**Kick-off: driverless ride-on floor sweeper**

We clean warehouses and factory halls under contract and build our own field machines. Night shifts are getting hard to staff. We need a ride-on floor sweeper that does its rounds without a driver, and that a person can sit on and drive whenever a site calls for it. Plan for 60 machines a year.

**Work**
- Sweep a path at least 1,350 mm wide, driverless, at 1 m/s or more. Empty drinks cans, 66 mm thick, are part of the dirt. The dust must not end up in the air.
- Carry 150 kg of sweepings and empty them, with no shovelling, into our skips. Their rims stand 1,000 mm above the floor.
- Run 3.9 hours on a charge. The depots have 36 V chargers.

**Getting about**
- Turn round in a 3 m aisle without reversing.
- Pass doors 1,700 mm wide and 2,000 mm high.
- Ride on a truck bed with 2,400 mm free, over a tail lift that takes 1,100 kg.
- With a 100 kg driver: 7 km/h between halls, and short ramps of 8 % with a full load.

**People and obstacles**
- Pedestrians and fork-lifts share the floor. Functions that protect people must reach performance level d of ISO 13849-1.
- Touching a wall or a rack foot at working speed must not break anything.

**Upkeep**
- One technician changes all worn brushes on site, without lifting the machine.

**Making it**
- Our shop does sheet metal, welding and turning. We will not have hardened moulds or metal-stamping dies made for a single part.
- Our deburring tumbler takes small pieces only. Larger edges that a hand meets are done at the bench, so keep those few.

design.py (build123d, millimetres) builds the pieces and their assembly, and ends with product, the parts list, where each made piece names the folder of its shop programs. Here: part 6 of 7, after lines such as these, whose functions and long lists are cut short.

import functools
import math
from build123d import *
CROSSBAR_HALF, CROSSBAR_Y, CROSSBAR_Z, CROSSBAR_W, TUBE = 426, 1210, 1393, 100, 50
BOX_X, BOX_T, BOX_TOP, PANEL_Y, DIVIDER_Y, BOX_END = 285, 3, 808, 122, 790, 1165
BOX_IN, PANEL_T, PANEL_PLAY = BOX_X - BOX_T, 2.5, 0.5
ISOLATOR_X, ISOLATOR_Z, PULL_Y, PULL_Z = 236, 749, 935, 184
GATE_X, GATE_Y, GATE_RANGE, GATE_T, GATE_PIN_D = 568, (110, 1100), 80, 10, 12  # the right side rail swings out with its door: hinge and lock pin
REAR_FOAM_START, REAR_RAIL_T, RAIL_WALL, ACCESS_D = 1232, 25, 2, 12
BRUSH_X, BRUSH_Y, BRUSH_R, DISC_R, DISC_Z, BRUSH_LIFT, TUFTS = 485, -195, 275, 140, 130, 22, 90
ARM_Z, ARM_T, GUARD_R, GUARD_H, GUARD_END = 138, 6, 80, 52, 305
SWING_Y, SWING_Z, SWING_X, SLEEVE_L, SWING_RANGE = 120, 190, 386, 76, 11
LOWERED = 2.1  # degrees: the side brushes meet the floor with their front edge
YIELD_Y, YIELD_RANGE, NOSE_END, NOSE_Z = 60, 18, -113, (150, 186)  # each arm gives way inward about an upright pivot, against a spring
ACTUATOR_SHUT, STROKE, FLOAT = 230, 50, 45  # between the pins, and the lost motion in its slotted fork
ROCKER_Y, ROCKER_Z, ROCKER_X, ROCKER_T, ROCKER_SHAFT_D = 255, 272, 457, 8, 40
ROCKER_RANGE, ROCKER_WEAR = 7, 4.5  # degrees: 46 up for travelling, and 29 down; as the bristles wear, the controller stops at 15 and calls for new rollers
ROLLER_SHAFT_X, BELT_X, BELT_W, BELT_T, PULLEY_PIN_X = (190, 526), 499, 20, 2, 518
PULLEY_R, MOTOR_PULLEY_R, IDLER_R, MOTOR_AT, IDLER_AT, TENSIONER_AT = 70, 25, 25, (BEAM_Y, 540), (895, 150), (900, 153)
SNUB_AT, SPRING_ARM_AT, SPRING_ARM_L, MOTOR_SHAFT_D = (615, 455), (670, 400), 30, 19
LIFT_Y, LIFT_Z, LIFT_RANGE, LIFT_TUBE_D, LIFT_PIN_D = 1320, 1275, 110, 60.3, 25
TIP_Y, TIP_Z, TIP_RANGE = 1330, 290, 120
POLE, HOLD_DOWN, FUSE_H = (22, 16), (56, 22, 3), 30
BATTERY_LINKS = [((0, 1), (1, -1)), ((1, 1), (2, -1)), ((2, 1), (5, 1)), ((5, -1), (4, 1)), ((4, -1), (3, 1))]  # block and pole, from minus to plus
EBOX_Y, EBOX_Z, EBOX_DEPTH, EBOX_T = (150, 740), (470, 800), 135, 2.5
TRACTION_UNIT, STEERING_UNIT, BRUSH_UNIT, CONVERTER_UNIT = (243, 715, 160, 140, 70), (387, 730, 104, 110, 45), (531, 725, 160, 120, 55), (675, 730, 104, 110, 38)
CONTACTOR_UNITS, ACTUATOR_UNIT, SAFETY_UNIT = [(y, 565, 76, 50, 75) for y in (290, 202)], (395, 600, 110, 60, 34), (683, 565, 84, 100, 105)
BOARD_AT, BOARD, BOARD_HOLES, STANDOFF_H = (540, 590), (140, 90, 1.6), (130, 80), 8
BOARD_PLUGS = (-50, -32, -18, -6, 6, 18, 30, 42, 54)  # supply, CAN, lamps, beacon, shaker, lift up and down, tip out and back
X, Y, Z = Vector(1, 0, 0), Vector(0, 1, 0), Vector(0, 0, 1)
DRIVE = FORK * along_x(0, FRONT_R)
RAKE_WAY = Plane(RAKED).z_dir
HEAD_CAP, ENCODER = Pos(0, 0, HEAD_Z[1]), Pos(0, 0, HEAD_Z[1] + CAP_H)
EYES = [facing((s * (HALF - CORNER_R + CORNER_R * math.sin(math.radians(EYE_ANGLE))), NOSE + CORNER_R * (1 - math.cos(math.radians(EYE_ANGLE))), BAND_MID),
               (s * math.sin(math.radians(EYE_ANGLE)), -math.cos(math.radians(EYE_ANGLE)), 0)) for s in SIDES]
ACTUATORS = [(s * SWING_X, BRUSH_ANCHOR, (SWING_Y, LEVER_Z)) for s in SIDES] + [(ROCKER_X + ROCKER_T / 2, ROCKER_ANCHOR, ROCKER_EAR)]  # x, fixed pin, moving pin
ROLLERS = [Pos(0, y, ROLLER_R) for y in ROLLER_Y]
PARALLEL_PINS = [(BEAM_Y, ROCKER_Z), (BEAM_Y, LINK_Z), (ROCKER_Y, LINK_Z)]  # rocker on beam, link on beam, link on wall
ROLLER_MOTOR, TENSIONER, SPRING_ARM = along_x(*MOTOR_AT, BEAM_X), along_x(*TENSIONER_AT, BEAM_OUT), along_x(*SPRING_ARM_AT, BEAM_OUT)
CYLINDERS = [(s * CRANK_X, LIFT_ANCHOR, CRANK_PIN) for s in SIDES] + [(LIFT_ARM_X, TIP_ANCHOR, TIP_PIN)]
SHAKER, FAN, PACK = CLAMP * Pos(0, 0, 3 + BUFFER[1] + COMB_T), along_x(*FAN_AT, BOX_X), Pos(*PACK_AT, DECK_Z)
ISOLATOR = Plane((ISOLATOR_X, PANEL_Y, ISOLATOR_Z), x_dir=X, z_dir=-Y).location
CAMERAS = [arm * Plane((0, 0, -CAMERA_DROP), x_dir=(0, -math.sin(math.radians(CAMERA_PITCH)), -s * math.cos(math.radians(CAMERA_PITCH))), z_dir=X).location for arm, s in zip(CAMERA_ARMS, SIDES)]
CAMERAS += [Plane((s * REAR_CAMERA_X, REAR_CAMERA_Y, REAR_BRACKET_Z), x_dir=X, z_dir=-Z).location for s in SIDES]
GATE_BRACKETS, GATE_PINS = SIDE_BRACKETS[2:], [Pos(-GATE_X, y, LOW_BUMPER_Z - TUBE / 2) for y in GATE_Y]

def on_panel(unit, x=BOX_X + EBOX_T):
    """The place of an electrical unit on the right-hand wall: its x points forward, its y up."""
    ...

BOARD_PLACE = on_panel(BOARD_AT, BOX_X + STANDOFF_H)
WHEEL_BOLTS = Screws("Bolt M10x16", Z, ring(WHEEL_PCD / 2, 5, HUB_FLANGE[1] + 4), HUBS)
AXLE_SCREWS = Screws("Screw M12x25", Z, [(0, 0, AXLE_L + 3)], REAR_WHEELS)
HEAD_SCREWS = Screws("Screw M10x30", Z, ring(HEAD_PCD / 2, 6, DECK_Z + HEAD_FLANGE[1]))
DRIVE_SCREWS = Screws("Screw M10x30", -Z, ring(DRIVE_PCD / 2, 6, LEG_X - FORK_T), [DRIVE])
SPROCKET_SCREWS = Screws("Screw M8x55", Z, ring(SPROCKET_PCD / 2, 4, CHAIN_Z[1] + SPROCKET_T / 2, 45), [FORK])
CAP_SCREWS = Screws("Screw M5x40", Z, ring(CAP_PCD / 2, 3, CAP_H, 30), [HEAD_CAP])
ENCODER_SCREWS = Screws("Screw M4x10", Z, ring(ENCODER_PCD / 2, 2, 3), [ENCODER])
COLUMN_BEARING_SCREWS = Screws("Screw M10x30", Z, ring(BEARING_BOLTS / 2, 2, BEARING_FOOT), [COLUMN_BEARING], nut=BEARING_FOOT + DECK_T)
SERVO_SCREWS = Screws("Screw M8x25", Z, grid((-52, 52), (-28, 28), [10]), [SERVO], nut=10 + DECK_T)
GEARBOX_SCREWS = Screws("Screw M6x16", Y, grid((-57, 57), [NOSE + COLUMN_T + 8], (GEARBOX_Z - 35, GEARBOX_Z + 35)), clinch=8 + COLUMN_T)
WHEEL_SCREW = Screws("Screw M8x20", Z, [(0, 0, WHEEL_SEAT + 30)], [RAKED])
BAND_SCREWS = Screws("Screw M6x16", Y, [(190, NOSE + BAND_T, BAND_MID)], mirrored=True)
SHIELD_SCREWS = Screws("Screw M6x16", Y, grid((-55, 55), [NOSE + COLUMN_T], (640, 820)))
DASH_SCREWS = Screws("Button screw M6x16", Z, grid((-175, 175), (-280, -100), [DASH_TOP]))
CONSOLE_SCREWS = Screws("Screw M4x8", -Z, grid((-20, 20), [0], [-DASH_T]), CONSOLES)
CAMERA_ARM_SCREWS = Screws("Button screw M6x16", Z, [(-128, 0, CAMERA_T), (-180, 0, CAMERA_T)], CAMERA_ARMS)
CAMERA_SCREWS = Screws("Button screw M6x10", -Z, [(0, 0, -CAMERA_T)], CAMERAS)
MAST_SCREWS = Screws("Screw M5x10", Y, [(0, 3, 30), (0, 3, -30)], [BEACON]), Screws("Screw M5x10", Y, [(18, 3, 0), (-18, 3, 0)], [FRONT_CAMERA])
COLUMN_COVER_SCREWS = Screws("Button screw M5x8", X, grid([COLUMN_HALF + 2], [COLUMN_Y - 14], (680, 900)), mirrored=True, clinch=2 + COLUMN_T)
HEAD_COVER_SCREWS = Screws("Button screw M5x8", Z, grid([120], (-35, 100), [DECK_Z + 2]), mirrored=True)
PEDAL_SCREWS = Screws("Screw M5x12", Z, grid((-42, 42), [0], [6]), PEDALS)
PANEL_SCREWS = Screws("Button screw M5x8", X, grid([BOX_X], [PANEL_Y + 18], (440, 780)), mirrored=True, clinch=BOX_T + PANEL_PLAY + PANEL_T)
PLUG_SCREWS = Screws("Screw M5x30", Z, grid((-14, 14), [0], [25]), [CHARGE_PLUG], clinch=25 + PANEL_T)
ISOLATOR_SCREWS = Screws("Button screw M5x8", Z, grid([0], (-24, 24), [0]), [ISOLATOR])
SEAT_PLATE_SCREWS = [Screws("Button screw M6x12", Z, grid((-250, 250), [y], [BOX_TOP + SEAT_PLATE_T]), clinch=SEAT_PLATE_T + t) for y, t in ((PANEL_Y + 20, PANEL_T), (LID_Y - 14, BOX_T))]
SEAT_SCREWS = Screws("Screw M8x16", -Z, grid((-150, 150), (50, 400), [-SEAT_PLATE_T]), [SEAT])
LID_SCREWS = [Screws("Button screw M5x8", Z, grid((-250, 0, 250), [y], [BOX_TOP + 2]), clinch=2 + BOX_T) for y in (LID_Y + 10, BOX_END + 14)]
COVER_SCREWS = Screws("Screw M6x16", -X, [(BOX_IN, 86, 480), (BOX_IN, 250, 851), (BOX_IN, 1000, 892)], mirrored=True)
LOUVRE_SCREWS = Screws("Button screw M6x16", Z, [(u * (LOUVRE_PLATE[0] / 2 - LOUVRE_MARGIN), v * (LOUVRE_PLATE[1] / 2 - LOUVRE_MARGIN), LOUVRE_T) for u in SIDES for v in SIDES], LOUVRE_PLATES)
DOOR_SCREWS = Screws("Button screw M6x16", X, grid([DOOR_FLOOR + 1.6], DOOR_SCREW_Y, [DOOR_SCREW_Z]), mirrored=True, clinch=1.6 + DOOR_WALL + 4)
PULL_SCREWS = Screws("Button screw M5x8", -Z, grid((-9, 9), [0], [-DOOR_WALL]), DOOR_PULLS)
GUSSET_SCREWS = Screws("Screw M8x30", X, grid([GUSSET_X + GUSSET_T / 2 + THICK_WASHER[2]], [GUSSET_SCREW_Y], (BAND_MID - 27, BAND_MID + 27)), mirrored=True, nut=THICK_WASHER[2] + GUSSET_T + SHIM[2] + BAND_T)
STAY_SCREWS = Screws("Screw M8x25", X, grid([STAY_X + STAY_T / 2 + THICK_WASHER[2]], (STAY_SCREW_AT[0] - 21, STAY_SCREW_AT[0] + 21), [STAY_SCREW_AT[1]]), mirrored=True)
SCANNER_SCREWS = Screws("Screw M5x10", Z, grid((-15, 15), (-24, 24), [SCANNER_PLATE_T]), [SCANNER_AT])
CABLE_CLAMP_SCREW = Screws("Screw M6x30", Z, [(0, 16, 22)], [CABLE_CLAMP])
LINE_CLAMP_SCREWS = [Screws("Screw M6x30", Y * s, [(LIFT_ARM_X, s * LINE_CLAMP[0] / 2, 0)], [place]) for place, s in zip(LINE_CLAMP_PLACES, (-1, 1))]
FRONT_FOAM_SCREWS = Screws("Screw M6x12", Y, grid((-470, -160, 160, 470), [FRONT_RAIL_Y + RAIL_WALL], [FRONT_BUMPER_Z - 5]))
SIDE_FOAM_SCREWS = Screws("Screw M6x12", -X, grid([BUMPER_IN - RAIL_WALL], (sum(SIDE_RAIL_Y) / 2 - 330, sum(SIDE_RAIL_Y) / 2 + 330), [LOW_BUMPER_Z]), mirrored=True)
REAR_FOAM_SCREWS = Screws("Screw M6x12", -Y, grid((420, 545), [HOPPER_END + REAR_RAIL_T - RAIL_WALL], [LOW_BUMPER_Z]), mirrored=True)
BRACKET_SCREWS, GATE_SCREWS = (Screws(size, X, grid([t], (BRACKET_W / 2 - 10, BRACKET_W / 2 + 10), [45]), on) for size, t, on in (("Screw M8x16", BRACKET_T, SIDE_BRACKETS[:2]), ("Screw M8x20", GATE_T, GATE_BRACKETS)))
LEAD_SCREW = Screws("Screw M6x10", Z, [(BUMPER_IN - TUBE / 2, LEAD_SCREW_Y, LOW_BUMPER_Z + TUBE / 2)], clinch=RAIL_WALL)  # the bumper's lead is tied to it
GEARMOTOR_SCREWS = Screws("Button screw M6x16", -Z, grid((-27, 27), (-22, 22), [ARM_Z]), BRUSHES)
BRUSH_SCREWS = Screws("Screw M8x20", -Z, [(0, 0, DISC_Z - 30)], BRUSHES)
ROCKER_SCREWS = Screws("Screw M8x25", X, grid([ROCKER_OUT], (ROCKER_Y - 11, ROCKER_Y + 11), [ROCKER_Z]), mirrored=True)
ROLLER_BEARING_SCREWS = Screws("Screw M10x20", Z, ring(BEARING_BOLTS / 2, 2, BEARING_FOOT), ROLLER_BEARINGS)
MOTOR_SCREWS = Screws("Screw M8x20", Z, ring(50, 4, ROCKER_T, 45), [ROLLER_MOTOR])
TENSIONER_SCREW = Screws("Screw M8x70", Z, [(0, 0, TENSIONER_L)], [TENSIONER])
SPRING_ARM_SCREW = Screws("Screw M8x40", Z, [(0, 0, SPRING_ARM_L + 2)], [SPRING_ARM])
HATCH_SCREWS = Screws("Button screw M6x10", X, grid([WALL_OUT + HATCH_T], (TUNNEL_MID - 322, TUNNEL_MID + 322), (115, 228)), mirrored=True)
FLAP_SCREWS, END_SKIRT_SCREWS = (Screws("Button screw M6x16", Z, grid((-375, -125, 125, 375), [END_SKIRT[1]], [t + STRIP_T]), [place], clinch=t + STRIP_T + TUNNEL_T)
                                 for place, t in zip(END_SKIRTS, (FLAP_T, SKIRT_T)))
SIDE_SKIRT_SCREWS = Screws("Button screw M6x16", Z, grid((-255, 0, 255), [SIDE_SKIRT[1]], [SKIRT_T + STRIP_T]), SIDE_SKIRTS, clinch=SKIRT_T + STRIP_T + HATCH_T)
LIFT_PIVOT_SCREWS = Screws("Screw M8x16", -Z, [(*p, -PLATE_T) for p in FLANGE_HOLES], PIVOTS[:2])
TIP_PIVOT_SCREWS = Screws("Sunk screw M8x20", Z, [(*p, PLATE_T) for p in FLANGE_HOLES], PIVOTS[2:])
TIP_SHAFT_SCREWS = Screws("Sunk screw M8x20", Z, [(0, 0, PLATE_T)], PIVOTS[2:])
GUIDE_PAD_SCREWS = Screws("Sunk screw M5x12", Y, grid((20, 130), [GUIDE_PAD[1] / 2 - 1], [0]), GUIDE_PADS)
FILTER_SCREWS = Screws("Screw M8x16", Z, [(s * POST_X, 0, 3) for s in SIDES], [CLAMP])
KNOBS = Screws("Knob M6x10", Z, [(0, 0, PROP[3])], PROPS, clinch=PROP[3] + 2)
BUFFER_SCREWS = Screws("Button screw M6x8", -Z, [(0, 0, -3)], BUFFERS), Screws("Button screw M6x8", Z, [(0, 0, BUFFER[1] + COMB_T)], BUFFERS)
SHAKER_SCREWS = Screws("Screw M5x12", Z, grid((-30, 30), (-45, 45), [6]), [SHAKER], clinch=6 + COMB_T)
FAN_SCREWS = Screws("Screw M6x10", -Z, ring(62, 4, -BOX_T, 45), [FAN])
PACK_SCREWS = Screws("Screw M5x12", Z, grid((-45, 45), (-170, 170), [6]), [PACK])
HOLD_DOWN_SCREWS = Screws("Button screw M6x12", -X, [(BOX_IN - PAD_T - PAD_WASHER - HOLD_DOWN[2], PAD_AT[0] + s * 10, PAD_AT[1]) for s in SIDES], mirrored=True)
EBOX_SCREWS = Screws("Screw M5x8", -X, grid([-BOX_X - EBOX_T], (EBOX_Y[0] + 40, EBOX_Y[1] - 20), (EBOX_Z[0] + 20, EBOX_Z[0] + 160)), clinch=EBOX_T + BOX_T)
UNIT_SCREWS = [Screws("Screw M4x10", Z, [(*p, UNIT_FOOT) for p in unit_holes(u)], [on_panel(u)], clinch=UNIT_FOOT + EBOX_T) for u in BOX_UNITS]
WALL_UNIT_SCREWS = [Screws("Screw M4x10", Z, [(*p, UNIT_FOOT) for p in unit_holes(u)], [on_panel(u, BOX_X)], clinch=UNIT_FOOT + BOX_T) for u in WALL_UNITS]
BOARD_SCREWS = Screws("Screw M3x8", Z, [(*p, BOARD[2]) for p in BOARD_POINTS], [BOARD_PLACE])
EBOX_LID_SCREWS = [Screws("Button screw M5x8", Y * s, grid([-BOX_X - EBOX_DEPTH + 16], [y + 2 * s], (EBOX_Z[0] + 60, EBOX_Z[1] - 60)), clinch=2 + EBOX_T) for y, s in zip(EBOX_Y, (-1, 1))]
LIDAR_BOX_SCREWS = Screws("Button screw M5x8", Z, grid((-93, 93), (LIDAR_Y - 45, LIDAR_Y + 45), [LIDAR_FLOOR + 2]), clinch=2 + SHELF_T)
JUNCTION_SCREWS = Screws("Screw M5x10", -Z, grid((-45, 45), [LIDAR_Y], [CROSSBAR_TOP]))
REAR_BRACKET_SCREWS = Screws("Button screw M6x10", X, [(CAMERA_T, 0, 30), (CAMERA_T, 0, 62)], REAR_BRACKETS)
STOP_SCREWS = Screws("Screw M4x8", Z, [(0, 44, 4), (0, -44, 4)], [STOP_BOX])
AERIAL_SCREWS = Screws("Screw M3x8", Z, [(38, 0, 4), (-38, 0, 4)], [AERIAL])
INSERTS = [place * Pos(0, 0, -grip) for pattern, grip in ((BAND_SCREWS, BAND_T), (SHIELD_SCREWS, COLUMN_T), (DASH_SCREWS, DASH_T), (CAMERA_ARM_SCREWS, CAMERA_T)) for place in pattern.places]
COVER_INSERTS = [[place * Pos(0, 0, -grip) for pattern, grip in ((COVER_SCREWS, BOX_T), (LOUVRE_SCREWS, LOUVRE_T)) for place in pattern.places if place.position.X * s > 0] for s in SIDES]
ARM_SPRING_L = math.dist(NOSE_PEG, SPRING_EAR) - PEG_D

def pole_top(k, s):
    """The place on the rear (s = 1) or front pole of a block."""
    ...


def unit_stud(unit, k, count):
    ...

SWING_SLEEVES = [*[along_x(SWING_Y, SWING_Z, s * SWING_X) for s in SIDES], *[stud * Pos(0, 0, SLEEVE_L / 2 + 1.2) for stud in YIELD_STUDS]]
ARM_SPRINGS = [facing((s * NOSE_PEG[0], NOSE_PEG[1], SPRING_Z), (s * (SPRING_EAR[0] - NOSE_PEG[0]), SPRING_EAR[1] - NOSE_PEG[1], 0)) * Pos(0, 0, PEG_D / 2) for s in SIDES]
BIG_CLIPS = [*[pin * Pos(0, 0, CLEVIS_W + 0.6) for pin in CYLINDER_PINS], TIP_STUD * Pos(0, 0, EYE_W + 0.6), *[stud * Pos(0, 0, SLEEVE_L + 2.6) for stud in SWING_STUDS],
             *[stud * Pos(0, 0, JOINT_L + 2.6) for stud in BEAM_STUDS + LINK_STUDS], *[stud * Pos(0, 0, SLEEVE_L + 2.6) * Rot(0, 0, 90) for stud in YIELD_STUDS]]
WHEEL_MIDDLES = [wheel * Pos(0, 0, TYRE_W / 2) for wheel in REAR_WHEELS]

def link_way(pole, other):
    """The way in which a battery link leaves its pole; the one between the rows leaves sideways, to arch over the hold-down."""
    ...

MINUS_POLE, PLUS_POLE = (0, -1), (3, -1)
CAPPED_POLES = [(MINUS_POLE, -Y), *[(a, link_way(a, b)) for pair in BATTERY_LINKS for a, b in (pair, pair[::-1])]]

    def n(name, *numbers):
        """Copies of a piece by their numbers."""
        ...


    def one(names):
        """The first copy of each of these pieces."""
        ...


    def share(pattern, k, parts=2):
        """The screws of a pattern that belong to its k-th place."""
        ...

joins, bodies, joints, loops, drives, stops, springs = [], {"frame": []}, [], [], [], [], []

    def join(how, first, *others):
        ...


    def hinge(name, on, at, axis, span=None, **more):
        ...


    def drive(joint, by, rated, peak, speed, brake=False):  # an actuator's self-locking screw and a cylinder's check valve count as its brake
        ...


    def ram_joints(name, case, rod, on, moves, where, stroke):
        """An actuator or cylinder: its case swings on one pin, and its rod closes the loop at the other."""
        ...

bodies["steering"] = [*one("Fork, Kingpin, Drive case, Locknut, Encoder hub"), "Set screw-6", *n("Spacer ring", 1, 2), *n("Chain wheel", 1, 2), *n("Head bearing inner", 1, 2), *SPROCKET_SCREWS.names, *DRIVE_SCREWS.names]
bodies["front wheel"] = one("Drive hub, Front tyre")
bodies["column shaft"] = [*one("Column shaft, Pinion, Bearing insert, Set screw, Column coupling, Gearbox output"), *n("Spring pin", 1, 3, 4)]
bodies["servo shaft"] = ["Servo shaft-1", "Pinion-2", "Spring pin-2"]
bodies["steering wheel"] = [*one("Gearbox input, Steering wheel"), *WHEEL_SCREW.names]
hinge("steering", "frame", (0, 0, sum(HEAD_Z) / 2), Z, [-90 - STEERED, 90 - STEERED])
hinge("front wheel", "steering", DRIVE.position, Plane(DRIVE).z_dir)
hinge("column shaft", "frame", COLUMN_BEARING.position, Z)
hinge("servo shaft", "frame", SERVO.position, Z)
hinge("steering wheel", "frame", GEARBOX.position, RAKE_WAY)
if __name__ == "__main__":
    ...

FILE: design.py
    for k, hand, s in ((1, "left", 1), (2, "right", -1)):
        # Rear wheels
        pair = (2 * k - 1, 2 * k)
        bodies[f"{hand} wheel"] = [f"Wheel hub-{k}", f"Hub cap-{k}", f"Rear rim-{k}", f"Rear tyre-{k}", *n("Wheel bearing outer", *pair), *share(WHEEL_BOLTS, k)]
        hinge(f"{hand} wheel", "frame", WHEEL_MIDDLES[k - 1].position, X)
        join("press", f"Wheel hub-{k}", *n("Wheel bearing outer", *pair), f"Hub cap-{k}")
        # Side brushes
        motor, shaft = f"{hand.title()} gearmotor-1", f"{hand.title()} brush shaft-1"
        lift, arm, nose, pegs = f"{hand} brush lift", f"{hand} brush arm", f"Swing nose-{k}", n("Stop peg", *pair)
        bodies[lift] = [f"Swing lever-{k}", nose, f"Spring peg-{2 * k - 1}", *n("Swing sleeve", k, 2 + k), *n("Swing bush", *pair, 3 + 2 * k, 4 + 2 * k),
                        f"Safety switch-{k}", f"Switch nut-{k}", f"Arm spring-{k}", f"Actuator pin-{2 * k}", f"Small clip-{2 * k}"]
        bodies[arm] = [f"Swing plate-{k}", f"Brush guard-{k}", f"Swing stud-{2 + k}", f"Clip-{14 + k}", *pegs, f"Spring peg-{2 * k}", motor, *share(GEARMOTOR_SCREWS, k)]
        bodies[f"{hand} brush"] = [shaft, f"Side brush-{k}", f"Brush washer-{k}", *share(BRUSH_SCREWS, k)]
        hinge(lift, "frame", (s * SWING_X, SWING_Y, SWING_Z), X, [0, SWING_RANGE])
        hinge(arm, lift, SWING_SLEEVES[1 + k].position, Z * -s, [0, YIELD_RANGE])  # a kerb pushes the brush in by 84
        hinge(f"{hand} brush", arm, (s * BRUSH_X, BRUSH_Y, ARM_Z), Z)
        stops += [{"joint": arm, "at": angle, "between": [peg, nose]} for angle, peg in zip((0, YIELD_RANGE), pegs)]
        springs.append({"copy": f"Arm spring-{k}", "from": [lift, list(ARM_SPRINGS[k - 1].position)], "to": [arm, list((ARM_SPRINGS[k - 1] * Pos(0, 0, ARM_SPRING_L)).position)]})
        ram_joints(f"{hand} actuator", f"Actuator-{k}", f"Actuator rod-{k}", "frame", lift, ACTUATORS[k - 1], [-STROKE, 0])
        drive(lift, [f"Actuator-{k}", f"Actuator rod-{k}"], 150, 230, 3, True)  # 1500 N at most, on a lever of 155
        drive(f"{hand} brush", [motor, shaft], 7.5, 20, 480)  # 0.34 N m x 35 x 0.65; 80 rpm
        join("weld", f"Swing plate-{k}", f"Brush guard-{k}", f"Swing stud-{2 + k}", f"Spring peg-{2 * k}", *pegs)
        join("weld", f"Swing lever-{k}", *n("Swing sleeve", k, 2 + k))
        join("weld", nose, f"Swing sleeve-{2 + k}", f"Spring peg-{2 * k - 1}")
        for j, clip in ((k, 6 + k), (2 + k, 14 + k)):
            join("press", f"Swing sleeve-{j}", *n("Swing bush", 2 * j - 1, 2 * j))
            join("snap", f"Swing stud-{j}", f"Clip-{clip}")
        # Frame, MIG-welded in a jig
        wall, plate, box = f"Side wall-{k}", f"Upright plate-{k}", f"{hand.title()} box wall-1"
        join("weld", "Deck-1", f"Band-{k}", wall, f"Deck rib-{k}", f"Brush lug-{k}", f"Cylinder lug-{k}", plate, box, f"{hand.title()} upright-1")
        join("weld", wall, "Tunnel front-1", "Tunnel rear-1", f"Stub axle-{k}", f"Swing stud-{k}", f"Link stud-{k}", f"Axle plate-{k}", "Hood-1", *n("Tongue rib", *pair))
        join("weld", f"Seat cheek-{k}", *one("Deck, Tunnel rear, Dust seat"))
        join("weld", f"Axle plate-{k}", f"Stub axle-{k}")
        join("weld", "Deck-1", f"Axle plate-{k}", *n("Tongue rib", *pair))
        join("weld", f"Deck rib-{k}", "Tunnel front-1", "Head doubler-1")
        join("weld", box, "Divider-1", "Rear wall-1", "Filter shelf-1", f"Lid ledge-{k}", f"Hold-down pad-{k}")
        join("glue", f"Lid ledge-{k}", f"Lid seal-{k}")
        join("weld", "Filter shelf-1", f"Filter post-{k}")
        join("weld", plate, f"{hand.title()} upright-1", "Lower bar-1", f"Crossbar stub-{k}")
        join("weld", f"Crossbar cap-{k}", "Crossbar-1", f"Crossbar stub-{k}")
        # Bumper frames
        join("weld", f"Corner rail-{k}", "Front rail-1", f"Gusset-{k}", f"Corner plate-{k}")
        join("weld", f"Corner plate-{k}", "Front rail-1", *n("Apron", *pair))
        join("weld", "Front rail-1", f"Bumper stay-{k}")
        join("weld", "Electrical box-1", f"Box end-{k}")
        # Lift arms and hopper
        join("weld", "Lift tube-1", f"Lift arm-{k}", f"Lift crank-{k}", f"Pivot boss-{k}")
        join("weld", "Arm tie-1", f"Lift arm-{k}")
        join("weld", f"Pivot pin-{k}", f"Lift flange-{k}")
        join("weld", f"Hopper side-{k}", "Hopper pan-1", "Hopper roof-1", "Mouth frame-1", f"Hopper doubler-{k}")
        join("weld", f"Hopper doubler-{k}", f"Pivot boss-{k + 2}")
        join("press", f"Cylinder lug-{k}", f"Pin bush-{2 * k - 1}")
        join("press", f"Lift crank-{k}", f"Pin bush-{2 * k}")
        ram_joints(f"{hand} cylinder", f"Lift barrel-{k}", f"Lift rod-{k}", "frame", "hopper lift", CYLINDERS[k - 1], [-2, 183])
    join("weld", "Deck-1", *one("Head doubler, Tunnel front, Tunnel rear, Rocker lug, Column, Divider, Dust chute, Rear wall, Battery tray, Belt shield"))
    join("weld", "Band-1", "Band-2")
    join("weld", "Tunnel rear-1", "Dust seat-1")
    join("weld", "Side rail-1", "Belt guard-1", *n("Side bracket", 1, 2), *n("Door tab", 1, 2))
    join("weld", "Front rail-1", "Scanner plate-1")
    join("glue", "Electrical lid-1", "Box seal-1")
    join("press", "Lidar-1", *n("Lidar dowel", 1, 2))
    for k in range(1, 5):
        join("press", f"Camera-{k}", *n("Camera dowel", 2 * k - 1, 2 * k))
    join("glue", "Filter shelf-1", "Filter seal-1")
    join("glue", "Battery tray-1", "Tray liner-1")
    join("weld", "Crossbar-1", "Lidar shelf-1", *n("Guard rod", 1, 2, 3, 4))
    join("weld", "Lower bar-1", *n("Guard rod", 1, 2, 3, 4))
    join("weld", "Dash-1", "Mast-1")

    # The gate: with the side brush lowered and the lock pin drawn, the right side rail swings out with door and bumper, and lays the rollers open
    bodies["gate"] = [*one("Gate rail, Right door"), *n("Door tab", 3, 4), *n("Door washer", 3, 4), "Door pull-2", "Side bumper-2", *DOOR_SCREWS.nut_names[2:],
                      *[name for pattern in (DOOR_SCREWS, PULL_SCREWS, SIDE_FOAM_SCREWS) for name in share(pattern, 2)]]
    bodies["gate lock"] = ["Lock pin-1"]
    joints.append({"name": "gate lock", "type": "slide", "on": "frame", "moves": "gate lock", "at": list(GATE_PINS[1].position), "axis": list(Z), "range": [0, 75], "loose": True})
    hinge("gate", "frame", GATE_PINS[0].position + Z * TUBE / 2, Z, [0, GATE_RANGE], holds_by=["Lock pin-1", "Gate rail-1"], after={"right brush lift": LOWERED})
    stops.append({"joint": "gate", "at": GATE_RANGE, "between": ["Gate rail-1", "Spring pin-7"]})
    join("weld", "Gate rail-1", *n("Door tab", 3, 4))
    join("weld", "Gate bracket-1", "Hinge strap-1")
    join("press", "Gate bracket-1", "Spring pin-7")

    # Rollers
    def sleeved(*numbers):
        """Joint sleeves with their bushes."""
        return [name for k in numbers for name in (f"Joint sleeve-{k}", *n("Joint bush", 2 * k - 1, 2 * k))]

    bodies["roller lift"] = [*one("Rocker shaft, Drive rocker, Idle rocker"), *sleeved(1, 3), *n("Dowel", 1, 2), *n("Pilot pin", 1, 2), "Actuator pin-6", "Small clip-6", *ROCKER_SCREWS.names]
    bodies["roller motor"], bodies["idler"], bodies["snub roller"], bodies["fan"] = one("Roller rotor, Motor pulley, Motor pin"), one("Idler"), one("Snub roller"), one("Impeller")
    hinge("roller lift", "frame", (0, ROCKER_Y, ROCKER_Z), X, [-ROCKER_WEAR, ROCKER_RANGE])
    for k, hand, kind, s in ((1, "left", "Drive", 1), (2, "right", "Idle", -1)):
        upper, lower, x = 2 * k - 1, 2 * k, s * (ROCKER_X + ROCKER_T / 2)
        bodies[f"{hand} beam"] = [f"{kind} beam-1", *n("Beam stud", upper, lower), *n("Clip", 8 + upper, 8 + lower), *n("Bearing housing", 1 + k, 3 + k), *[name for j in (k, 2 + k) for name in share(ROLLER_BEARING_SCREWS, j, 4)]]
        bodies[f"{hand} link"] = [f"Level link-{k}", *sleeved(lower, 4 + k)]
        hinge(f"{hand} beam", "roller lift", (x, *PARALLEL_PINS[0]), X, [-ROCKER_RANGE, ROCKER_WEAR])
        hinge(f"{hand} link", "frame", (x, *PARALLEL_PINS[2]), X, [-ROCKER_WEAR, ROCKER_RANGE])
        loops.append({"between": [f"{hand} link", f"{hand} beam"], "at": [x, *PARALLEL_PINS[1]], "axis": list(X)})
        join("weld", f"{kind} beam-1", *n("Beam stud", upper, lower))
        join("weld", f"{kind} rocker-1", f"Joint sleeve-{upper}")
        join("weld", f"Level link-{k}", *n("Joint sleeve", lower, 4 + k))
    bodies["left beam"] += [*one("Roller motor, Tensioner, Spring arm, Belt"), *MOTOR_SCREWS.names, *TENSIONER_SCREW.names, *SPRING_ARM_SCREW.names]
    for k, stud in enumerate(n("Beam stud", 1, 2, 3, 4) + n("Link stud", 1, 2), 1):
        join("press", *sleeved(k))
        join("snap", stud, f"Clip-{8 + k}")
    for k, name in ((1, "front roller"), (2, "rear roller")):
        bodies[name] = [*[f"{piece}-{k}" for piece in ("Roller", "Roller pulley", "Roller shaft", "Roller hub", "Drive pin", "Core guide", "Idle spindle", "Idle cone")],
                        f"Spring pin-{4 + k}", *n("Guide pin", k, 2 + k), *n("Bearing insert", 2 * k, 2 * k + 1), *n("Set screw", 2 * k, 2 * k + 1)]
        hinge(name, "left beam", ROLLERS[k - 1].position, X)
        join("press", f"Roller shaft-{k}", f"Drive pin-{k}", f"Guide pin-{k}", f"Spring pin-{4 + k}")
        join("press", f"Idle spindle-{k}", f"Guide pin-{2 + k}")
    hinge("roller motor", "left beam", ROLLER_MOTOR.position, X)
    hinge("idler", "left beam", (BELT_X, *IDLER_AT), X)
    hinge("snub roller", "left beam", (BELT_X, *SNUB_AT), X)
    hinge("fan", "frame", FAN.position, X)
    ram_joints("roller actuator", "Actuator-3", "Actuator rod-3", "frame", "roller lift", ACTUATORS[2], [-30.5, 19.5])
    drive("roller lift", n("Actuator", 3) + n("Actuator rod", 3), 250, 370, 2, True)  # 1500 N at most, on a lever of 247
    drive("front roller", one("Roller motor, Roller rotor"), 13, 20, 3000)  # 5.1 N m x 2.7 x 0.95 for both rollers; the belt slips at 20.6; 500 rpm
    drive("fan", one("Fan, Impeller"), 0.5, 1, 66000)
    join("press", "Roller rotor-1", "Motor pin-1")
    join("press", "Rocker shaft-1", *n("Dowel", 1, 2), *n("Pilot pin", 1, 2))
    for k in range(1, 7):
        join("snap", f"Actuator pin-{k}", f"Small clip-{k}")

    # Hopper
    bodies["hopper lift"] = [*one("Lift tube, Arm tie, Tip shaft"), "Line clamp-2", *n("Lift arm", 1, 2), *n("Lift crank", 1, 2), *n("Pivot boss", 1, 2), *n("Pivot bush", 1, 2), *n("Tip flange", 1, 2),
                             *n("Cylinder pin", 2, 4, 5), *n("Clip", 2, 4, 5), *n("Pin bush", 2, 4), *TIP_PIVOT_SCREWS.names, *TIP_SHAFT_SCREWS.names, *LINE_CLAMP_SCREWS[1].names]
    bodies["hopper tip"] = [*one("Hopper pan, Hopper roof, Mouth frame, Mouth seal, Dust seal, Tip stud, Rear rail, Rear bumper"), *n("Hopper side", 1, 2), *n("Hopper doubler", 1, 2),
                            *n("Pivot boss", 3, 4), *n("Pivot bush", 3, 4), "Clip-6", *REAR_FOAM_SCREWS.names]
    hinge("hopper lift", "frame", (0, LIFT_Y, LIFT_Z), X, [0, LIFT_RANGE])
    hinge("hopper tip", "hopper lift", (0, TIP_Y, TIP_Z), X, [-TIP_RANGE, 0])  # by the two cylinders' sensors it keeps its dip under the deck, and comes level as the arms rise
    ram_joints("tip cylinder", "Tip barrel-1", "Tip rod-1", "hopper lift", "hopper tip", CYLINDERS[2], [-3, 177])
    drive("hopper lift", one("Lift barrel, Lift rod"), 2200, 3850, 8, True)  # two pistons of 40 at 140 bar, on a lever of 63 to 110
    drive("hopper tip", one("Tip barrel, Tip rod"), 340, 760, 24, True)  # the ring side of a piston 32/18 at 140 bar, on a lever of 45 to 100
    join("weld", "Hopper pan-1", *one("Hopper roof, Mouth frame, Rear rail"))
    join("weld", "Hopper doubler-1", "Tip stud-1")
    join("glue", "Mouth frame-1", "Mouth seal-1")
    join("glue", "Hopper roof-1", "Dust seal-1")
    join("snap", "Tip stud-1", "Clip-6")
    for k in range(1, 5):
        join("press", f"Pivot boss-{k}", f"Pivot bush-{k}")
        join("press", "Electrical box-1", f"Standoff-{k}")
    for k in range(1, 6):
        join("snap", f"Cylinder pin-{k}", f"Clip-{k}")

    # Clinch nuts, by the sheet that they are pressed into
    clinched = {}
    for names, patterns in (("Column-1", [GEARBOX_SCREWS, COLUMN_COVER_SCREWS]), ("Front panel-1", [PANEL_SCREWS, PLUG_SCREWS, SEAT_PLATE_SCREWS[0]]), ("Divider-1", [SEAT_PLATE_SCREWS[1], LID_SCREWS[0]]),
                            ("Rear wall-1", [LID_SCREWS[1]]), ("Right box wall-1", [EBOX_SCREWS, *WALL_UNIT_SCREWS]), ("Electrical box-1", UNIT_SCREWS), ("Lidar shelf-1", [LIDAR_BOX_SCREWS]),
                            ("Box end-1", EBOX_LID_SCREWS[:1]), ("Box end-2", EBOX_LID_SCREWS[1:]),
                            ("Shaker comb-1", [SHAKER_SCREWS]), ("Filter lid-1", [KNOBS]), ("Tunnel front-1", [FLAP_SCREWS]), ("Tunnel rear-1", [END_SKIRT_SCREWS]),
                            ("Side rail-1", [LEAD_SCREW]), ("Hatch-1, Hatch-2", [SIDE_SKIRT_SCREWS]), (", ".join(n("Door tab", 1, 2, 3, 4)), [DOOR_SCREWS])):
        sheets = names.split(", ")
        for pattern in patterns:
            for k, (nut, place) in enumerate(zip(pattern.nut_names, pattern.nut_places)):
                sheet = sheets[k * len(sheets) // len(pattern.places)]
                clinched.setdefault(sheet, []).append((nut, place))
                join("press", sheet, nut)

    hosts = ["Shield-1"] * len(INSERTS) + ["Left cover-1"] * len(COVER_INSERTS[0]) + ["Right cover-1"] * len(COVER_INSERTS[1])
    for k, host in enumerate(hosts, 1):
        join("stake", f"Insert-{k}", host)
    for k, ((block_number, _), _) in enumerate(CAPPED_POLES, 1):
        join("press", f"Battery-{block_number + 1}", f"Pole cap-{k}")
    for k in (1, 2):
        join("press", f"Lamp grommet-{k}", "Shield-1", f"Lamp-{k}")
    join("press", "Electrical box-1", "Cable entry-1")
    join("press", "Deck-1", *n("Large grommet", 1, 2), *n("Grommet", 1, 2, 3, 4))
    join("press", "Column-1", *n("Grommet", 5, 6))
    for host, grommet in (("Dash-1", "Grommet-7"), ("Seat plate-1", "Small grommet-1"), ("Left box wall-1", "Small grommet-2"), ("Left box wall-1", "Edge trim-1"), ("Right box wall-1", "Edge trim-2")):
        join("press", host, grommet)
    join("clamp", "Edge strip-1", "Front panel-1")
    join("clamp", "Edge strip-2", "Column cover-1")

    # ------------------------------------------------------------ order of assembly

    FAR = 2500

    def put(names, way=None, travel=FAR):
        step = {"put": [names] if isinstance(names, str) else names}
        return step if way is None else {**step, "from": list(way), "travel": travel}

    def each(names, way, travel=FAR):
        return [put(name, way, travel) for name in names]

    def led(names, *moves):
        """A piece that takes several straight moves to leave its place."""
        return {**put(names), "path": [list(move) for move in moves]}

    def group(name, *steps):
        return {"group": name, "steps": list(steps)}

    def by_way(names, places, travel):
        ways = {}
        for name, place in zip(names, places):
            ways.setdefault(tuple(round(v, 6) for v in Plane(place).z_dir), []).append(name)
        return [put(alike, way, travel) for way, alike in ways.items()]

    def fasten(*patterns, only=None, deep=0):
        steps = []
        for s in patterns:
            chosen = [(name, place) for name, place in zip(s.names, s.places) if only is None or name in share(s, only)]
            steps += by_way(*zip(*chosen), s.length + 5 + deep)
            if s.nut and not s.clinch:  # the nuts come from under the deck
                steps += [led(nut, Plane(place).z_dir * (60 if s.way.X else 25), *[-Z * FAR] * bool(s.way.X)) for nut, place in zip(s.nut_names, s.nut_places)]
        return steps

    def with_nuts(sheet, way):
        """A sheet gets its clinch nuts on the press before it goes in."""
        return [group(sheet.lower(), put(sheet), *by_way(*zip(*clinched[sheet]), 15)), put(f"@{sheet.lower()}", way)]

    def inserts(first, places):
        return by_way([f"Insert-{first + k}" for k in range(len(places))], places, 15)

    HANDS = ((1, "Left", X), (2, "Right", -X))
    AXLE_WAY = Plane(DRIVE).z_dir
    order = [
        # the welded frame
        put("Deck-1"), put("Head doubler-1", -Z), *with_nuts("Tunnel front-1", -Z), *with_nuts("Tunnel rear-1", -Z), put(n("Deck rib", 1, 2), -Z), put(n("Brush lug", 1, 2), -Z), put(n("Side wall", 1, 2), -Z),
        put(["Hood-1", *n("Seat cheek", 1, 2)], -Z), put("Dust seat-1", -Z),
        *[step for k, hand, out in HANDS for step in (put([f"Axle plate-{k}", *n("Tongue rib", 2 * k - 1, 2 * k)], out), put(f"Stub axle-{k}", out), put(f"Swing stud-{k}", -out, 120), put(f"Link stud-{k}", out), put(f"Band-{k}", out))],
        put(["Rocker lug-1", "Belt shield-1", "Battery tray-1", *n("Cylinder lug", 1, 2)], Z), *with_nuts("Column-1", Z), *with_nuts("Divider-1", Z), put("Dust chute-1", Z), *with_nuts("Rear wall-1", Z),
        group("shelf", put("Filter shelf-1"), put(n("Filter post", 1, 2), Z)), put("@shelf", Z), put("Left box wall-1", Z), *with_nuts("Right box wall-1", -X),
        *[led([f"Lid ledge-{k}", f"Hold-down pad-{k}"], out * -40, Z * FAR) for k, hand, out in HANDS],
        put(n("Upright plate", 1, 2), Z), put("Left upright-1", X), put("Right upright-1", -X), put("Lower bar-1", Z),
        group("crossbar", put("Crossbar-1"), *with_nuts("Lidar shelf-1", Z), *[put(f"{name}-{k}", out) for k, hand, out in HANDS for name in ("Crossbar cap", "Crossbar stub")]),
        put("@crossbar", Z), put(n("Guard rod", 1, 2, 3, 4), -Y),
        put([*n("Large grommet", 1, 2), *n("Grommet", 1, 2, 3, 4)], Z), put(["Grommet-5", "Small grommet-2"], X), put("Grommet-6", -X), put("Edge trim-1", -X, 40), put("Edge trim-2", X, 40),
        put("Cable clamp-1", X, 30), *fasten(CABLE_CLAMP_SCREW), put("Guide pad-1", -X, 30), put("Guide pad-2", X, 30), *fasten(GUIDE_PAD_SCREWS), put("Pin bush-1", -X, 20), put("Pin bush-3", X, 20),
        group("hopper switch", put("Hopper switch-1"), put("Hopper switch nut-1", -X)), led("@hopper switch", X * 75, -Z * FAR), led("Hopper switch nut-2", X * -75, -Z * FAR),
        put("Line clamp-1", -Y, 60), *fasten(LINE_CLAMP_SCREWS[0]),
    ]
    for k, hand, out in HANDS:  # rear wheels and lashing eyes
        bearing = lambda j: [f"Wheel bearing inner-{j}", f"Wheel bearing outer-{j}"]
        eye = Plane(EYES[k - 1]).z_dir
        order += [group(f"hub {k}", put(f"Wheel hub-{k}"), put(bearing(2 * k - 1), -out), put(f"Axle spacer-{k}", out), put(bearing(2 * k), out)), put(f"@hub {k}", out), put(f"Axle washer-{k}", out), *fasten(AXLE_SCREWS, only=k),
                  put(f"Hub cap-{k}", out), put([f"Rear rim-{k}", f"Rear tyre-{k}"], out), *fasten(WHEEL_BOLTS, only=k), put(f"Eye bolt-{k}", eye), led(f"Nut M12-{k}", eye * -18, -Z * FAR)]
    order += [
        # steering and traction
        group("head", put("Head tube-1"), put(one("Head bearing inner, Head bearing outer"), -Z), put("Head seal-1", -Z)), put("@head", Z), *fasten(HEAD_SCREWS),
        group("fork", put("Fork-1"), *each(["Kingpin-1", "Spacer ring-1", "Chain wheel-1", "Spacer ring-2", "Chain wheel-2"], Z), *fasten(SPROCKET_SCREWS),
              put(one("Drive case, Drive hub, Front tyre"), AXLE_WAY), *fasten(DRIVE_SCREWS)),
        put("@fork", -Z), put(["Head bearing inner-2", "Head bearing outer-2"], Z), put("Locknut-1", Z), put("Head cap-1", Z), *fasten(CAP_SCREWS), put("Encoder hub-1", Z), put("Set screw-6", Plane(ENCODER).x_dir, 10), put("Encoder-1", Z), *fasten(ENCODER_SCREWS),
        put(one("Bearing housing, Bearing insert"), Z), *fasten(COLUMN_BEARING_SCREWS), put("Column shaft-1", Z), put("Set screw-1", X, 10), put("Column coupling-1", Z),
        put(one("Column gearbox, Gearbox output, Gearbox input"), Z), *fasten(GEARBOX_SCREWS), put(n("Spring pin", 3, 4), X, 40),
        put(one("Steering servo, Servo shaft"), Z), *fasten(SERVO_SCREWS), put(n("Pinion", 1, 2), -Z), put(n("Spring pin", 1, 2), X, 40), *[{**put(chain), "in_place": "threaded"} for chain in n("Chain", 1, 2)],
        # front bumper
        group("front bumper", put("Front rail-1"), put([*n("Corner rail", 1, 2), *n("Bumper stay", 1, 2)], Y), put(n("Corner plate", 1, 2), Z), put(n("Gusset", 1, 2), Z), *each(n("Apron", 1, 2, 3, 4), Z),
              put("Scanner plate-1", -Z), put("Front bumper-1", -Y), *fasten(FRONT_FOAM_SCREWS, deep=TUBE), put("Scanner-1", -Z), *fasten(SCANNER_SCREWS)),
        put("@front bumper", -Z), put(n("Shim", 1, 2), Y, 60), *[put(n("Bumper washer", 2 * k - 1, 2 * k), out) for k, hand, out in HANDS], *fasten(GUSSET_SCREWS),
        *[step for k, hand, out in HANDS for step in (led(f"Shim-{2 + k}", Y * 90, out * 120, -Z * FAR), *[led(names, out * 40, -Z * FAR) for names in (n("Bumper washer", 3 + 2 * k, 4 + 2 * k), share(STAY_SCREWS, k))])],
    ]
    for k, hand, out in HANDS:  # side brushes
        order += [group(f"arm {k}", put(f"Swing plate-{k}"), put([f"Swing stud-{2 + k}", f"Brush guard-{k}", f"Spring peg-{2 * k}", *n("Stop peg", 2 * k - 1, 2 * k)], Z),
                        put([f"{hand} gearmotor-1", f"{hand} brush shaft-1"], Z), *fasten(GEARMOTOR_SCREWS, only=k)),
                  group(f"swing {k}", put(f"Swing lever-{k}"), put(f"Swing sleeve-{k}", X), *each([f"Swing sleeve-{2 + k}", f"Swing nose-{k}", f"Spring peg-{2 * k - 1}"], -Y),
                        *[put(f"Swing bush-{j}", way) for j, way in ((2 * k - 1, X), (2 * k, -X), (3 + 2 * k, Z), (4 + 2 * k, -Z))], put(f"Safety switch-{k}", out), put(f"Switch nut-{k}", out),
                        put(f"@arm {k}", -Z), put(f"Clip-{14 + k}", Plane(BIG_CLIPS[13 + k]).x_dir, 30), put(f"Arm spring-{k}", Z)),
                  led(f"@swing {k}", out * -90, -Z * FAR), put(f"Clip-{6 + k}", Y, 30), led([f"Actuator-{k}", f"Actuator rod-{k}"], Z * 27, Y * 40, out * -130, -Z * FAR),
                  *[led(pin, out * -130, -Z * FAR) for pin in n("Actuator pin", 2 * k - 1, 2 * k)], put(f"Small clip-{2 * k - 1}", Y, 25), put(f"Small clip-{2 * k}", Y, 25),
                  put(f"Side brush-{k}", -Z), put(f"Brush washer-{k}", -Z), *fasten(BRUSH_SCREWS, only=k)]

    def jointed(plate, out, *sleeves):
        """A rocker or a link, with its sleeves welded in and their bushes pressed."""
        return group(plate.lower(), put(plate), put(n("Joint sleeve", *sleeves), out), put([f"Joint bush-{2 * k - 1}" for k in sleeves], out), put([f"Joint bush-{2 * k}" for k in sleeves], -out))

    def spindle(k):
        return [group(f"spindle {k}", put(f"Roller shaft-{k}"), put(f"Core guide-{k}", -X), put(f"Roller hub-{k}", X), put([f"Guide pin-{k}", f"Drive pin-{k}"], Z)), put(f"@spindle {k}", -X)]

    def idle_spindle(k):
        return [group(f"idle spindle {k}", put(f"Idle spindle-{k}"), put(f"Idle cone-{k}", X), put(f"Guide pin-{2 + k}", Z)), put(f"@idle spindle {k}", X)]

    def mounted(k, out):
        """The two bearings of one beam."""
        return [*[put([f"Bearing housing-{j}", f"Bearing insert-{j}"], out) for j in (1 + k, 3 + k)], *[put(share(ROLLER_BEARING_SCREWS, j, 4), out, 25) for j in (k, 2 + k)]]

    def skirted(k, out):
        return [put(f"Side skirt-{k}", out), put(f"Side strip-{k}", out), *fasten(SIDE_SKIRT_SCREWS, only=k)]

    order += [
        put(one("Front flap, End skirt"), -Z), put(n("End strip", 1, 2), -Z), *fasten(FLAP_SCREWS, END_SKIRT_SCREWS), put("Rocker bush-1", X), put("Rocker bush-2", -X),
        group("rocker shaft", put("Rocker shaft-1"), put(n("Dowel", 1, 2), X), put(n("Pilot pin", 1, 2), -X)), put("@rocker shaft", X), *with_nuts("Hatch-1", X), *fasten(HATCH_SCREWS, only=1),
        # the driven side stays on the machine
        group("drive beam", put("Drive beam-1"), put(n("Beam stud", 1, 2), -X), *mounted(1, X), put(one("Spring arm, Snub roller"), X), *fasten(SPRING_ARM_SCREW)), put("@drive beam", -Z), *skirted(1, X),
        jointed("Drive rocker-1", X, 1), led("@drive rocker-1", X * 32, -Z * FAR), *fasten(ROCKER_SCREWS, only=1), jointed("Level link-1", X, 2, 5), put("@level link-1", X), put(n("Clip", 9, 10, 13), Y, 30),
        *spindle(1), *spindle(2), put(n("Set screw", 2, 4), Y, 10),
        put(one("Roller motor, Roller rotor"), Z), *fasten(MOTOR_SCREWS), put(["Motor pulley-1", *n("Roller pulley", 1, 2)], X), put("Motor pin-1", Z), put(n("Spring pin", 5, 6), -Z),
        put(one("Tensioner, Idler"), X), *fasten(TENSIONER_SCREW),
        {**put("Belt-1"), "in_place": "threaded"},  # the endless belt is fed down through the deck and slipped over the pulleys
        put(["Actuator-3", "Actuator rod-3"], Z), put(n("Actuator pin", 5, 6), -X, 40), put("Small clip-5", Y, 25), put("Small clip-6", Y, 25),
        # the rollers slide on from the right, and the idle side goes on as one: its cones find the cores, then its link the stud and its rocker the pilot pins
        # to change them, draw the gate's lock pin, swing the gate out, and take out these six screws and the clip
        put(n("Roller", 1, 2), -X),
        group("idle side", put("Idle beam-1"), put(n("Beam stud", 3, 4), X), *mounted(2, -X), jointed("Idle rocker-1", -X, 3), put("@idle rocker-1", -X), jointed("Level link-2", -X, 4, 6), put("@level link-2", -X),
              put(n("Clip", 11, 12), Y, 30), *with_nuts("Hatch-2", X), *skirted(2, -X), *idle_spindle(1), *idle_spindle(2), put(n("Set screw", 3, 5), Y, 10)),
        put("@idle side", -X), *fasten(ROCKER_SCREWS, HATCH_SCREWS, only=2), put("Clip-14", Y, 30),
    ]

    def railed(k, out):
        """What a side rail carries: two door tabs and the bumper."""
        return [*with_nuts(f"Door tab-{2 * k - 1}", Z), *with_nuts(f"Door tab-{2 * k}", Z), put(f"Side bumper-{k}", out), *fasten(SIDE_FOAM_SCREWS, only=k, deep=TUBE)]

    def door(k, hand, out):
        return [group(f"door {k}", put(f"{hand} door-1"), put(f"Door pull-{k}", out), *fasten(PULL_SCREWS, only=k)), put(f"@door {k}", out), put(n("Door washer", 2 * k - 1, 2 * k), out), *fasten(DOOR_SCREWS, only=k)]

    order += [group("side bumper", put("Side rail-1"), led(LEAD_SCREW.nut_names, Z * -10, Y * -60), put(n("Side bracket", 1, 2), -X), put("Belt guard-1", -Z), *railed(1, X), *fasten(LEAD_SCREW)),
              put("@side bumper", X), *fasten(BRACKET_SCREWS),
              group("gate hinge", put("Gate bracket-1"), put("Hinge strap-1", -X)), put("@gate hinge", -X), put("Gate bracket-2", -X), *fasten(GATE_SCREWS), put("Spring pin-7", -Z),
              group("gate", put("Gate rail-1"), *railed(2, -X), *door(*HANDS[1])), put("@gate", -X), put(one("Hinge screw, Lock pin"), Z, 80)]
    for k, hand, out in HANDS:
        order += [put([f"Lift barrel-{k}", f"Lift rod-{k}"], Y), put(f"Cylinder pin-{2 * k - 1}", -out, 60), put(f"Clip-{2 * k - 1}", Y)]
    pivot = lambda k, out: group(f"pivot {k}", put(f"Lift flange-{k}"), put(f"Pivot pin-{k}", out))
    order += [
        # hopper and lift
        group("lift",
              put("Hopper pan-1"), put("Hopper side-1", X), put("Hopper side-2", -X), put("Mouth frame-1", -Y), put("Hopper roof-1", Z), put("Rear rail-1", Y),
              *[put(name, out) for k, hand, out in HANDS for name in (f"Hopper doubler-{k}", f"Pivot boss-{k + 2}")], put("Tip stud-1", X), put("Pivot bush-3", X), put("Pivot bush-4", -X),
              put("Mouth seal-1", -Y), put("Dust seal-1", Z), put("Rear bumper-1", Y), *fasten(REAR_FOAM_SCREWS, deep=REAR_RAIL_T), put(one("Tip barrel, Tip rod"), X), put("Clip-6", Y),
              group("arms", put("Lift tube-1"), put("Lift arm-1", X), put("Arm tie-1", -X), put("Lift arm-2", -X), *[put(f"{name}-{k}", out) for name in ("Lift crank", "Pivot boss", "Pivot bush") for k, hand, out in HANDS],
                    put("Pin bush-2", X), put("Pin bush-4", -X), put("Line clamp-2", Y), *fasten(LINE_CLAMP_SCREWS[1])),
              put("@arms", -Y), put("Tip shaft-1", -X), put("Tip flange-1", X), put("Tip flange-2", -X), *fasten(TIP_PIVOT_SCREWS, TIP_SHAFT_SCREWS), put("Cylinder pin-5", -X), put("Clip-5", Y)),
        put("@lift", Y), pivot(1, X), led("@pivot 1", X * 46, Y * FAR), pivot(2, -X), led("@pivot 2", X * -46, Y * FAR), *fasten(LIFT_PIVOT_SCREWS),
        put("Cylinder pin-2", -X, 100), put("Cylinder pin-4", X, 100), put(n("Clip", 2, 4), Y), put("Power pack-1", Z), *fasten(PACK_SCREWS),
        # dust filter
        put(one("Fan, Impeller"), X), *[led(screw, X * -70, Z * FAR) for screw in FAN_SCREWS.names], put(["Filter seal-1", *n("Lid seal", 1, 2)], Z), put("Filter-1", Z),
        group("clamp", put("Filter clamp-1"), put(n("Buffer", 1, 2, 3, 4), Z), *with_nuts("Shaker comb-1", Z), *fasten(*BUFFER_SCREWS), put("Shaker-1", Z), *fasten(SHAKER_SCREWS)), put("@clamp", Z), *fasten(FILTER_SCREWS),
        group("filter lid", put("Filter lid-1"), *by_way(*zip(*clinched["Filter lid-1"]), 15)), led("@filter lid", Z * 20, Y * -60, Z * FAR), *fasten(*LID_SCREWS), put(n("Prop", 1, 2), Z), *fasten(KNOBS),
        # electrics and battery
        group("electrical box", put("Electrical box-1"), put(n("Standoff", 1, 2, 3, 4), X), *by_way(*zip(*clinched["Electrical box-1"]), 15), *with_nuts("Box end-1", -Y), *with_nuts("Box end-2", Y), put("Cable entry-1", -Z)),
        put("@electrical box", -X), *fasten(EBOX_SCREWS),
        put([*one("Traction controller, Steering controller, Brush controller, Converter, Actuator controller, Branch fuses, Precharge resistor, Safety controller, Interface board, Computer, Router"), *n("Contactor", 1, 2)], -X),
        *fasten(*UNIT_SCREWS, *WALL_UNIT_SCREWS, BOARD_SCREWS), group("electrical lid", put("Electrical lid-1"), put("Box seal-1", X)), put("@electrical lid", -X), *fasten(*EBOX_LID_SCREWS),
        put("Tray liner-1", Z), *[led(name, Z * 28, Y * -40, Z * FAR) for name in n("Battery", 4, 5, 6)], *each(n("Battery", 1, 2, 3), Z), put("Hold-down-1", Z), put(n("Pad washer", 1, 2, 3, 4), Z), *fasten(HOLD_DOWN_SCREWS),
        put(["Main fuse-1", *n("Pole cap", *range(1, len(CAPPED_POLES) + 1))], Z),
        *with_nuts("Front panel-1", Z), *fasten(PANEL_SCREWS), put("Edge strip-1", X, 20), led("Isolator-1", Y * 64, Z * FAR), *fasten(ISOLATOR_SCREWS), put("Charge plug-1", -Y, 100), *fasten(PLUG_SCREWS), put(n("Pedal", 1, 2), Z), *fasten(PEDAL_SCREWS),
        # covers, controls and sensors
        group("shield", put("Shield-1"), *inserts(1, INSERTS), put(n("Lamp grommet", 1, 2), -Y), put(one("Lamp, Lens"), -Y), put(["Lamp-2", "Lens-2"], -Y)), put("@shield", -Y), *fasten(BAND_SCREWS),
        *[led(screw, Y * 140, Z * FAR) for screw in SHIELD_SCREWS.names],
        led("Column cover-1", Y * 2, Z * FAR), *fasten(COLUMN_COVER_SCREWS), put("Edge strip-2", X, 20), put("Head cover-1", Z), *fasten(HEAD_COVER_SCREWS),
        group("dash", put("Dash-1"), put("Mast-1", Z), put("Grommet-7", Z), put(one("Beacon, Beacon cap"), -Y), put("Front camera-1", -Y), *fasten(*MAST_SCREWS),
              put(one("Dash stop, Key switch, Display, Keypad"), Z), put(n("Panel nut", 1, 2), -Z), *fasten(CONSOLE_SCREWS)),
        put("@dash", RAKE_WAY), *fasten(DASH_SCREWS), put("Column boot-1", RAKE_WAY), put("Steering wheel-1", RAKE_WAY), *fasten(WHEEL_SCREW),
    ]
    for k, place in enumerate(CAMERAS, 1):
        holder = f"Camera arm-{k}" if k < 3 else f"Camera bracket-{k - 2}"
        way = Plane(place).z_dir
        order += [group(f"camera {k}", put(f"Camera-{k}"), put(n("Camera dowel", 2 * k - 1, 2 * k), -way), put(holder, -way), put(CAMERA_SCREWS.names[k - 1], -way, 15)), put(f"@camera {k}", Z)]
    order += [*fasten(CAMERA_ARM_SCREWS, REAR_BRACKET_SCREWS), put("Junction box-1", Z), *fasten(JUNCTION_SCREWS),
              group("lidar", put(one("Lidar, Lidar window")), put(n("Lidar dowel", 1, 2), -Z), put("Lidar box-1", -Z), put("Lidar screw-1", -Z)), put("@lidar", Z), *fasten(LIDAR_BOX_SCREWS),
              put("Aerial-1", Z), led(one("Stop box, Stop button"), Y * -100, X * FAR), *fasten(AERIAL_SCREWS, STOP_SCREWS)]
    for k, hand, out in HANDS:
        order += [group(f"cover {k}", put(f"{hand} cover-1"), *inserts(hosts.index(f"{hand} cover-1") + 1, COVER_INSERTS[k - 1]), put(f"Louvre plate-{k}", out), *fasten(LOUVRE_SCREWS, only=k)),
                  put(f"@cover {k}", out), *fasten(COVER_SCREWS, only=k)]
    order += [*door(*HANDS[0]), group("seat", put("Seat plate-1"), put("Small grommet-1", Z), put("Seat-1", Z), *fasten(SEAT_SCREWS)), led("@seat", Z * 30, Y * 60, Z * FAR), *fasten(*SEAT_PLATE_SCREWS)]

    # ------------------------------------------------------------ cables and hoses
    # Rails   36 V, 200 A   battery 240 Ah > main fuse on its plus pole > isolator > two contactors in series > traction, brush and actuator controller, and by a 30 A fuse the steering controller
    #         36 V, 3.6 A   precharge: 10 ohm across the second contactor, which closes 1 s after the first, when the controllers' 20 mF are full; it then takes 17 A
    #         36 V, 5 A     key line: isolator > 5 A fuse > the key's first contact > the converter's enable input and the logic of all four controllers, which so stay awake through a stop
    #         36 V, 50 A    charging connector > 50 A fuse > isolator > main fuse > battery
    #         24 V, 16 A    isolator > 20 A fuse > converter > safety controller, interface board, computer, router;  safety controller > both safety encoders, safety switches, scanner
    #         5 V, 3 A      junction box > depth cameras;  5 V, 0.1 A  traction controller > pedals and motor encoder;  steering controller > torque sensor
    # Drives  wheel motor, 40 A, 100 A peak    traction controller, 3 x 6 mm2; its brake and motor encoder by a second cable
    #         steering servo, 25 A peak        steering controller, hybrid cable with its encoder; by the column's torque sensor it assists a driver to 40 N at the rim, and yields to him when driverless
    #         roller motor, fan and pump       brush controller, outputs 1 to 3 on studs, 4 to 6 mm2
    #         two side brushes                 brush controller, outputs 4 and 5 on its plug, 1.5 mm2
    #         three actuators, 5 A             actuator controller, 1.5 mm2, end switches and potentiometer in the same cables; it chops 36 V to their 24
    #         lamps, beacon, shaker            interface board, plugs J3 to J5
    #         four valve coils, 0.8 A          interface board, plugs J6 to J9, pulse-width modulated: lift up and down, tip out and back
    # Inputs  both stop buttons, the key's second contact, seat switch, bumpers, scanner, the safety encoders of wheel and steering, the safety switches of hopper and brush arms, cylinder sensors,
    #         keypad, the charging connector's pilot, and each contactor's mirror contact, in its coil's cable:
    #         safety controller, which feeds both contactor coils and reports all of these on the CAN bus to the computer, the four controllers and the interface board
    #         display and cameras: computer;  lidar and rear cameras: junction box, then computer;  aerial: router
    # Limits  The safety controller closes the contactors only if both mirror contacts show them open, and opens them if the machine moves with the charger plugged in,
    #         if the hopper moves without its key held, tips in the first 5 degrees of its lift or strays from its dip by 3 degrees in the next 20, or if the machine runs too fast for its steering angle:
    #         driverless 1.2 m/s within 4 degrees of straight ahead (it stops in 0.6 m, inside a scanner field of 1 m), 0.6 m/s to 15 degrees, 0.3 to 45 and 0.2 to full lock,
    #         and never over 0.3 backward. The scanner doesn't see beside the brushes; at these speeds a stop swings no flank out by more than 65, inside the 100 of foam.
    #         No driverless travel with a brush arm pushed in, or with the hopper off its seat, as the rear bumper rises with it: then only a seated driver moves the machine, at 0.3 m/s.

    # A cable of several cores is drawn to the first of its terminals; ties, and the 8k2 plug that ends the bumper chain in the left side bumper, are not drawn
    cables = []
    LANE_Z, HOSE_Z, MOTOR_LANE, SIGNAL_LANE, POWER_LANE = 443, 417, -312, -352, -384
    RED, BLUE, GREY = "#b02a20 rubber", "#3a78c0 rubber", "#58585a rubber"

    LOOP = None  # in a route: a free span

    def run(corners, radii):
        """A tied run through corners, each rounded to its radius."""
        ways = [(b - a).normalized() for (_, a), (_, b) in zip(corners, corners[1:])]
        through = [(*corners[0], ways[0])]
        for (body, point), before, after, radius in zip(corners[1:], ways, ways[1:], radii):
            reach = radius * max(math.tan(math.radians(before.get_angle(after)) / 2), 0.3)
            through += [(body, point - before * reach, before), (body, point + after * reach, after)]
        return [*through, (*corners[-1], ways[-1])]

    def cable(d, *route, finish="black rubber", bend=0):
        """A body's name holds for the corners after it. Corners are rounded to over three diameters; those of a hose to its bend, but for the steel elbows at its two ends."""
        body, runs = "frame", [[]]
        for item in route:
            if item is LOOP:
                runs.append([])
            elif isinstance(item, str):
                body = item
            else:
                runs[-1].append((body, Vector(item)))
        radii = [[bend or 3.1 * d] * (len(corners) - 2) for corners in runs]
        radii[0][:1] = radii[-1][-1:] = [3.1 * d]
        cables.append({"d": d, "finish": finish, "through": [[body, list(point), list(way)] for pair in zip(runs, radii) for body, point, way in run(*pair)]})

    def at(place, *point):
        return (place * Pos(*point)).position

    def socket(unit, pin=0, wall=BOX_X + EBOX_T):
        return at(on_panel(unit, wall), 6 * (pin % 5 - 2), -unit[3] / 2 - 8, 18 + 8 * (pin // 5))

    def stud(unit, k, count, lug=0):
        return at(on_panel(unit), *unit_stud(unit, k, count), unit[4] + 9 + lug)

    def terminal(k):
        """The k-th plug along the lower edge of the interface board."""
        return at(BOARD_PLACE, BOARD_PLUGS[k], -BOARD[1] / 2, BOARD[2] + 4)

    def pole(k, s):
        return at(pole_top(k, s), 0, 0, -3)

    def bundle(start, lane, shift, *corners):
        """From a terminal down to a lane under the electrical box, and on beside the other cables of that lane."""
        return [start, *[Vector(corner) + shift for corner in [(lane, start.Y, LANE_Z), *corners]]]

    def spread(k, pitch, across):
        """The k-th place in a square bundle, whichever way that runs."""
        return (Vector(k % across, k // across, (k + k // across) % across) - Vector(1, 1, 1) * (across - 1) / 2) * pitch

    def link_in_box(d, a, b, finish="black rubber"):
        out = min(a.X, b.X) - 3.2 * d
        cable(d, a, (out, a.Y, a.Z), (out, b.Y, b.Z), b, finish=finish)

    # Battery, fuse, isolator, contactors and controllers
    for a, b in BATTERY_LINKS:
        arch = [pole(*end) + Vector(-80, 0, 25) for end in (a, b) if link_way(a, b) == -X]
        cable(10, pole(*a) + link_way(a, b) * POLE[0] / 2, *arch, pole(*b) + link_way(b, a) * POLE[0] / 2)
    plus, minus, fused, behind = at(pole_top(*PLUS_POLE), 0, -18, 20), pole(*MINUS_POLE), stud(CONTACTOR_UNITS[0], 0, 2), -PANEL_T - 46
    cable(10, plus, (plus.X, 400, plus.Z), (ISOLATOR_X - 14, 260, plus.Z), at(ISOLATOR, -14, 0, behind - 45), at(ISOLATOR, -14, 0, behind), finish=RED)
    cable(10, at(ISOLATOR, 14, 0, behind), at(ISOLATOR, 14, 0, PANEL_Y - 231), (ISOLATOR_X + 14, 231, 600), (-245, 231, 600), (-245, 208, 458), (fused.X - 5, 208, 458), (fused.X - 5, fused.Y, 458), fused - X * 5, finish=RED)
    cable(10, minus - Y * 11, (minus.X, 190, minus.Z), (minus.X, 190, 458), (POWER_LANE, 190, 458), stud(TRACTION_UNIT, 4, 5, 5))
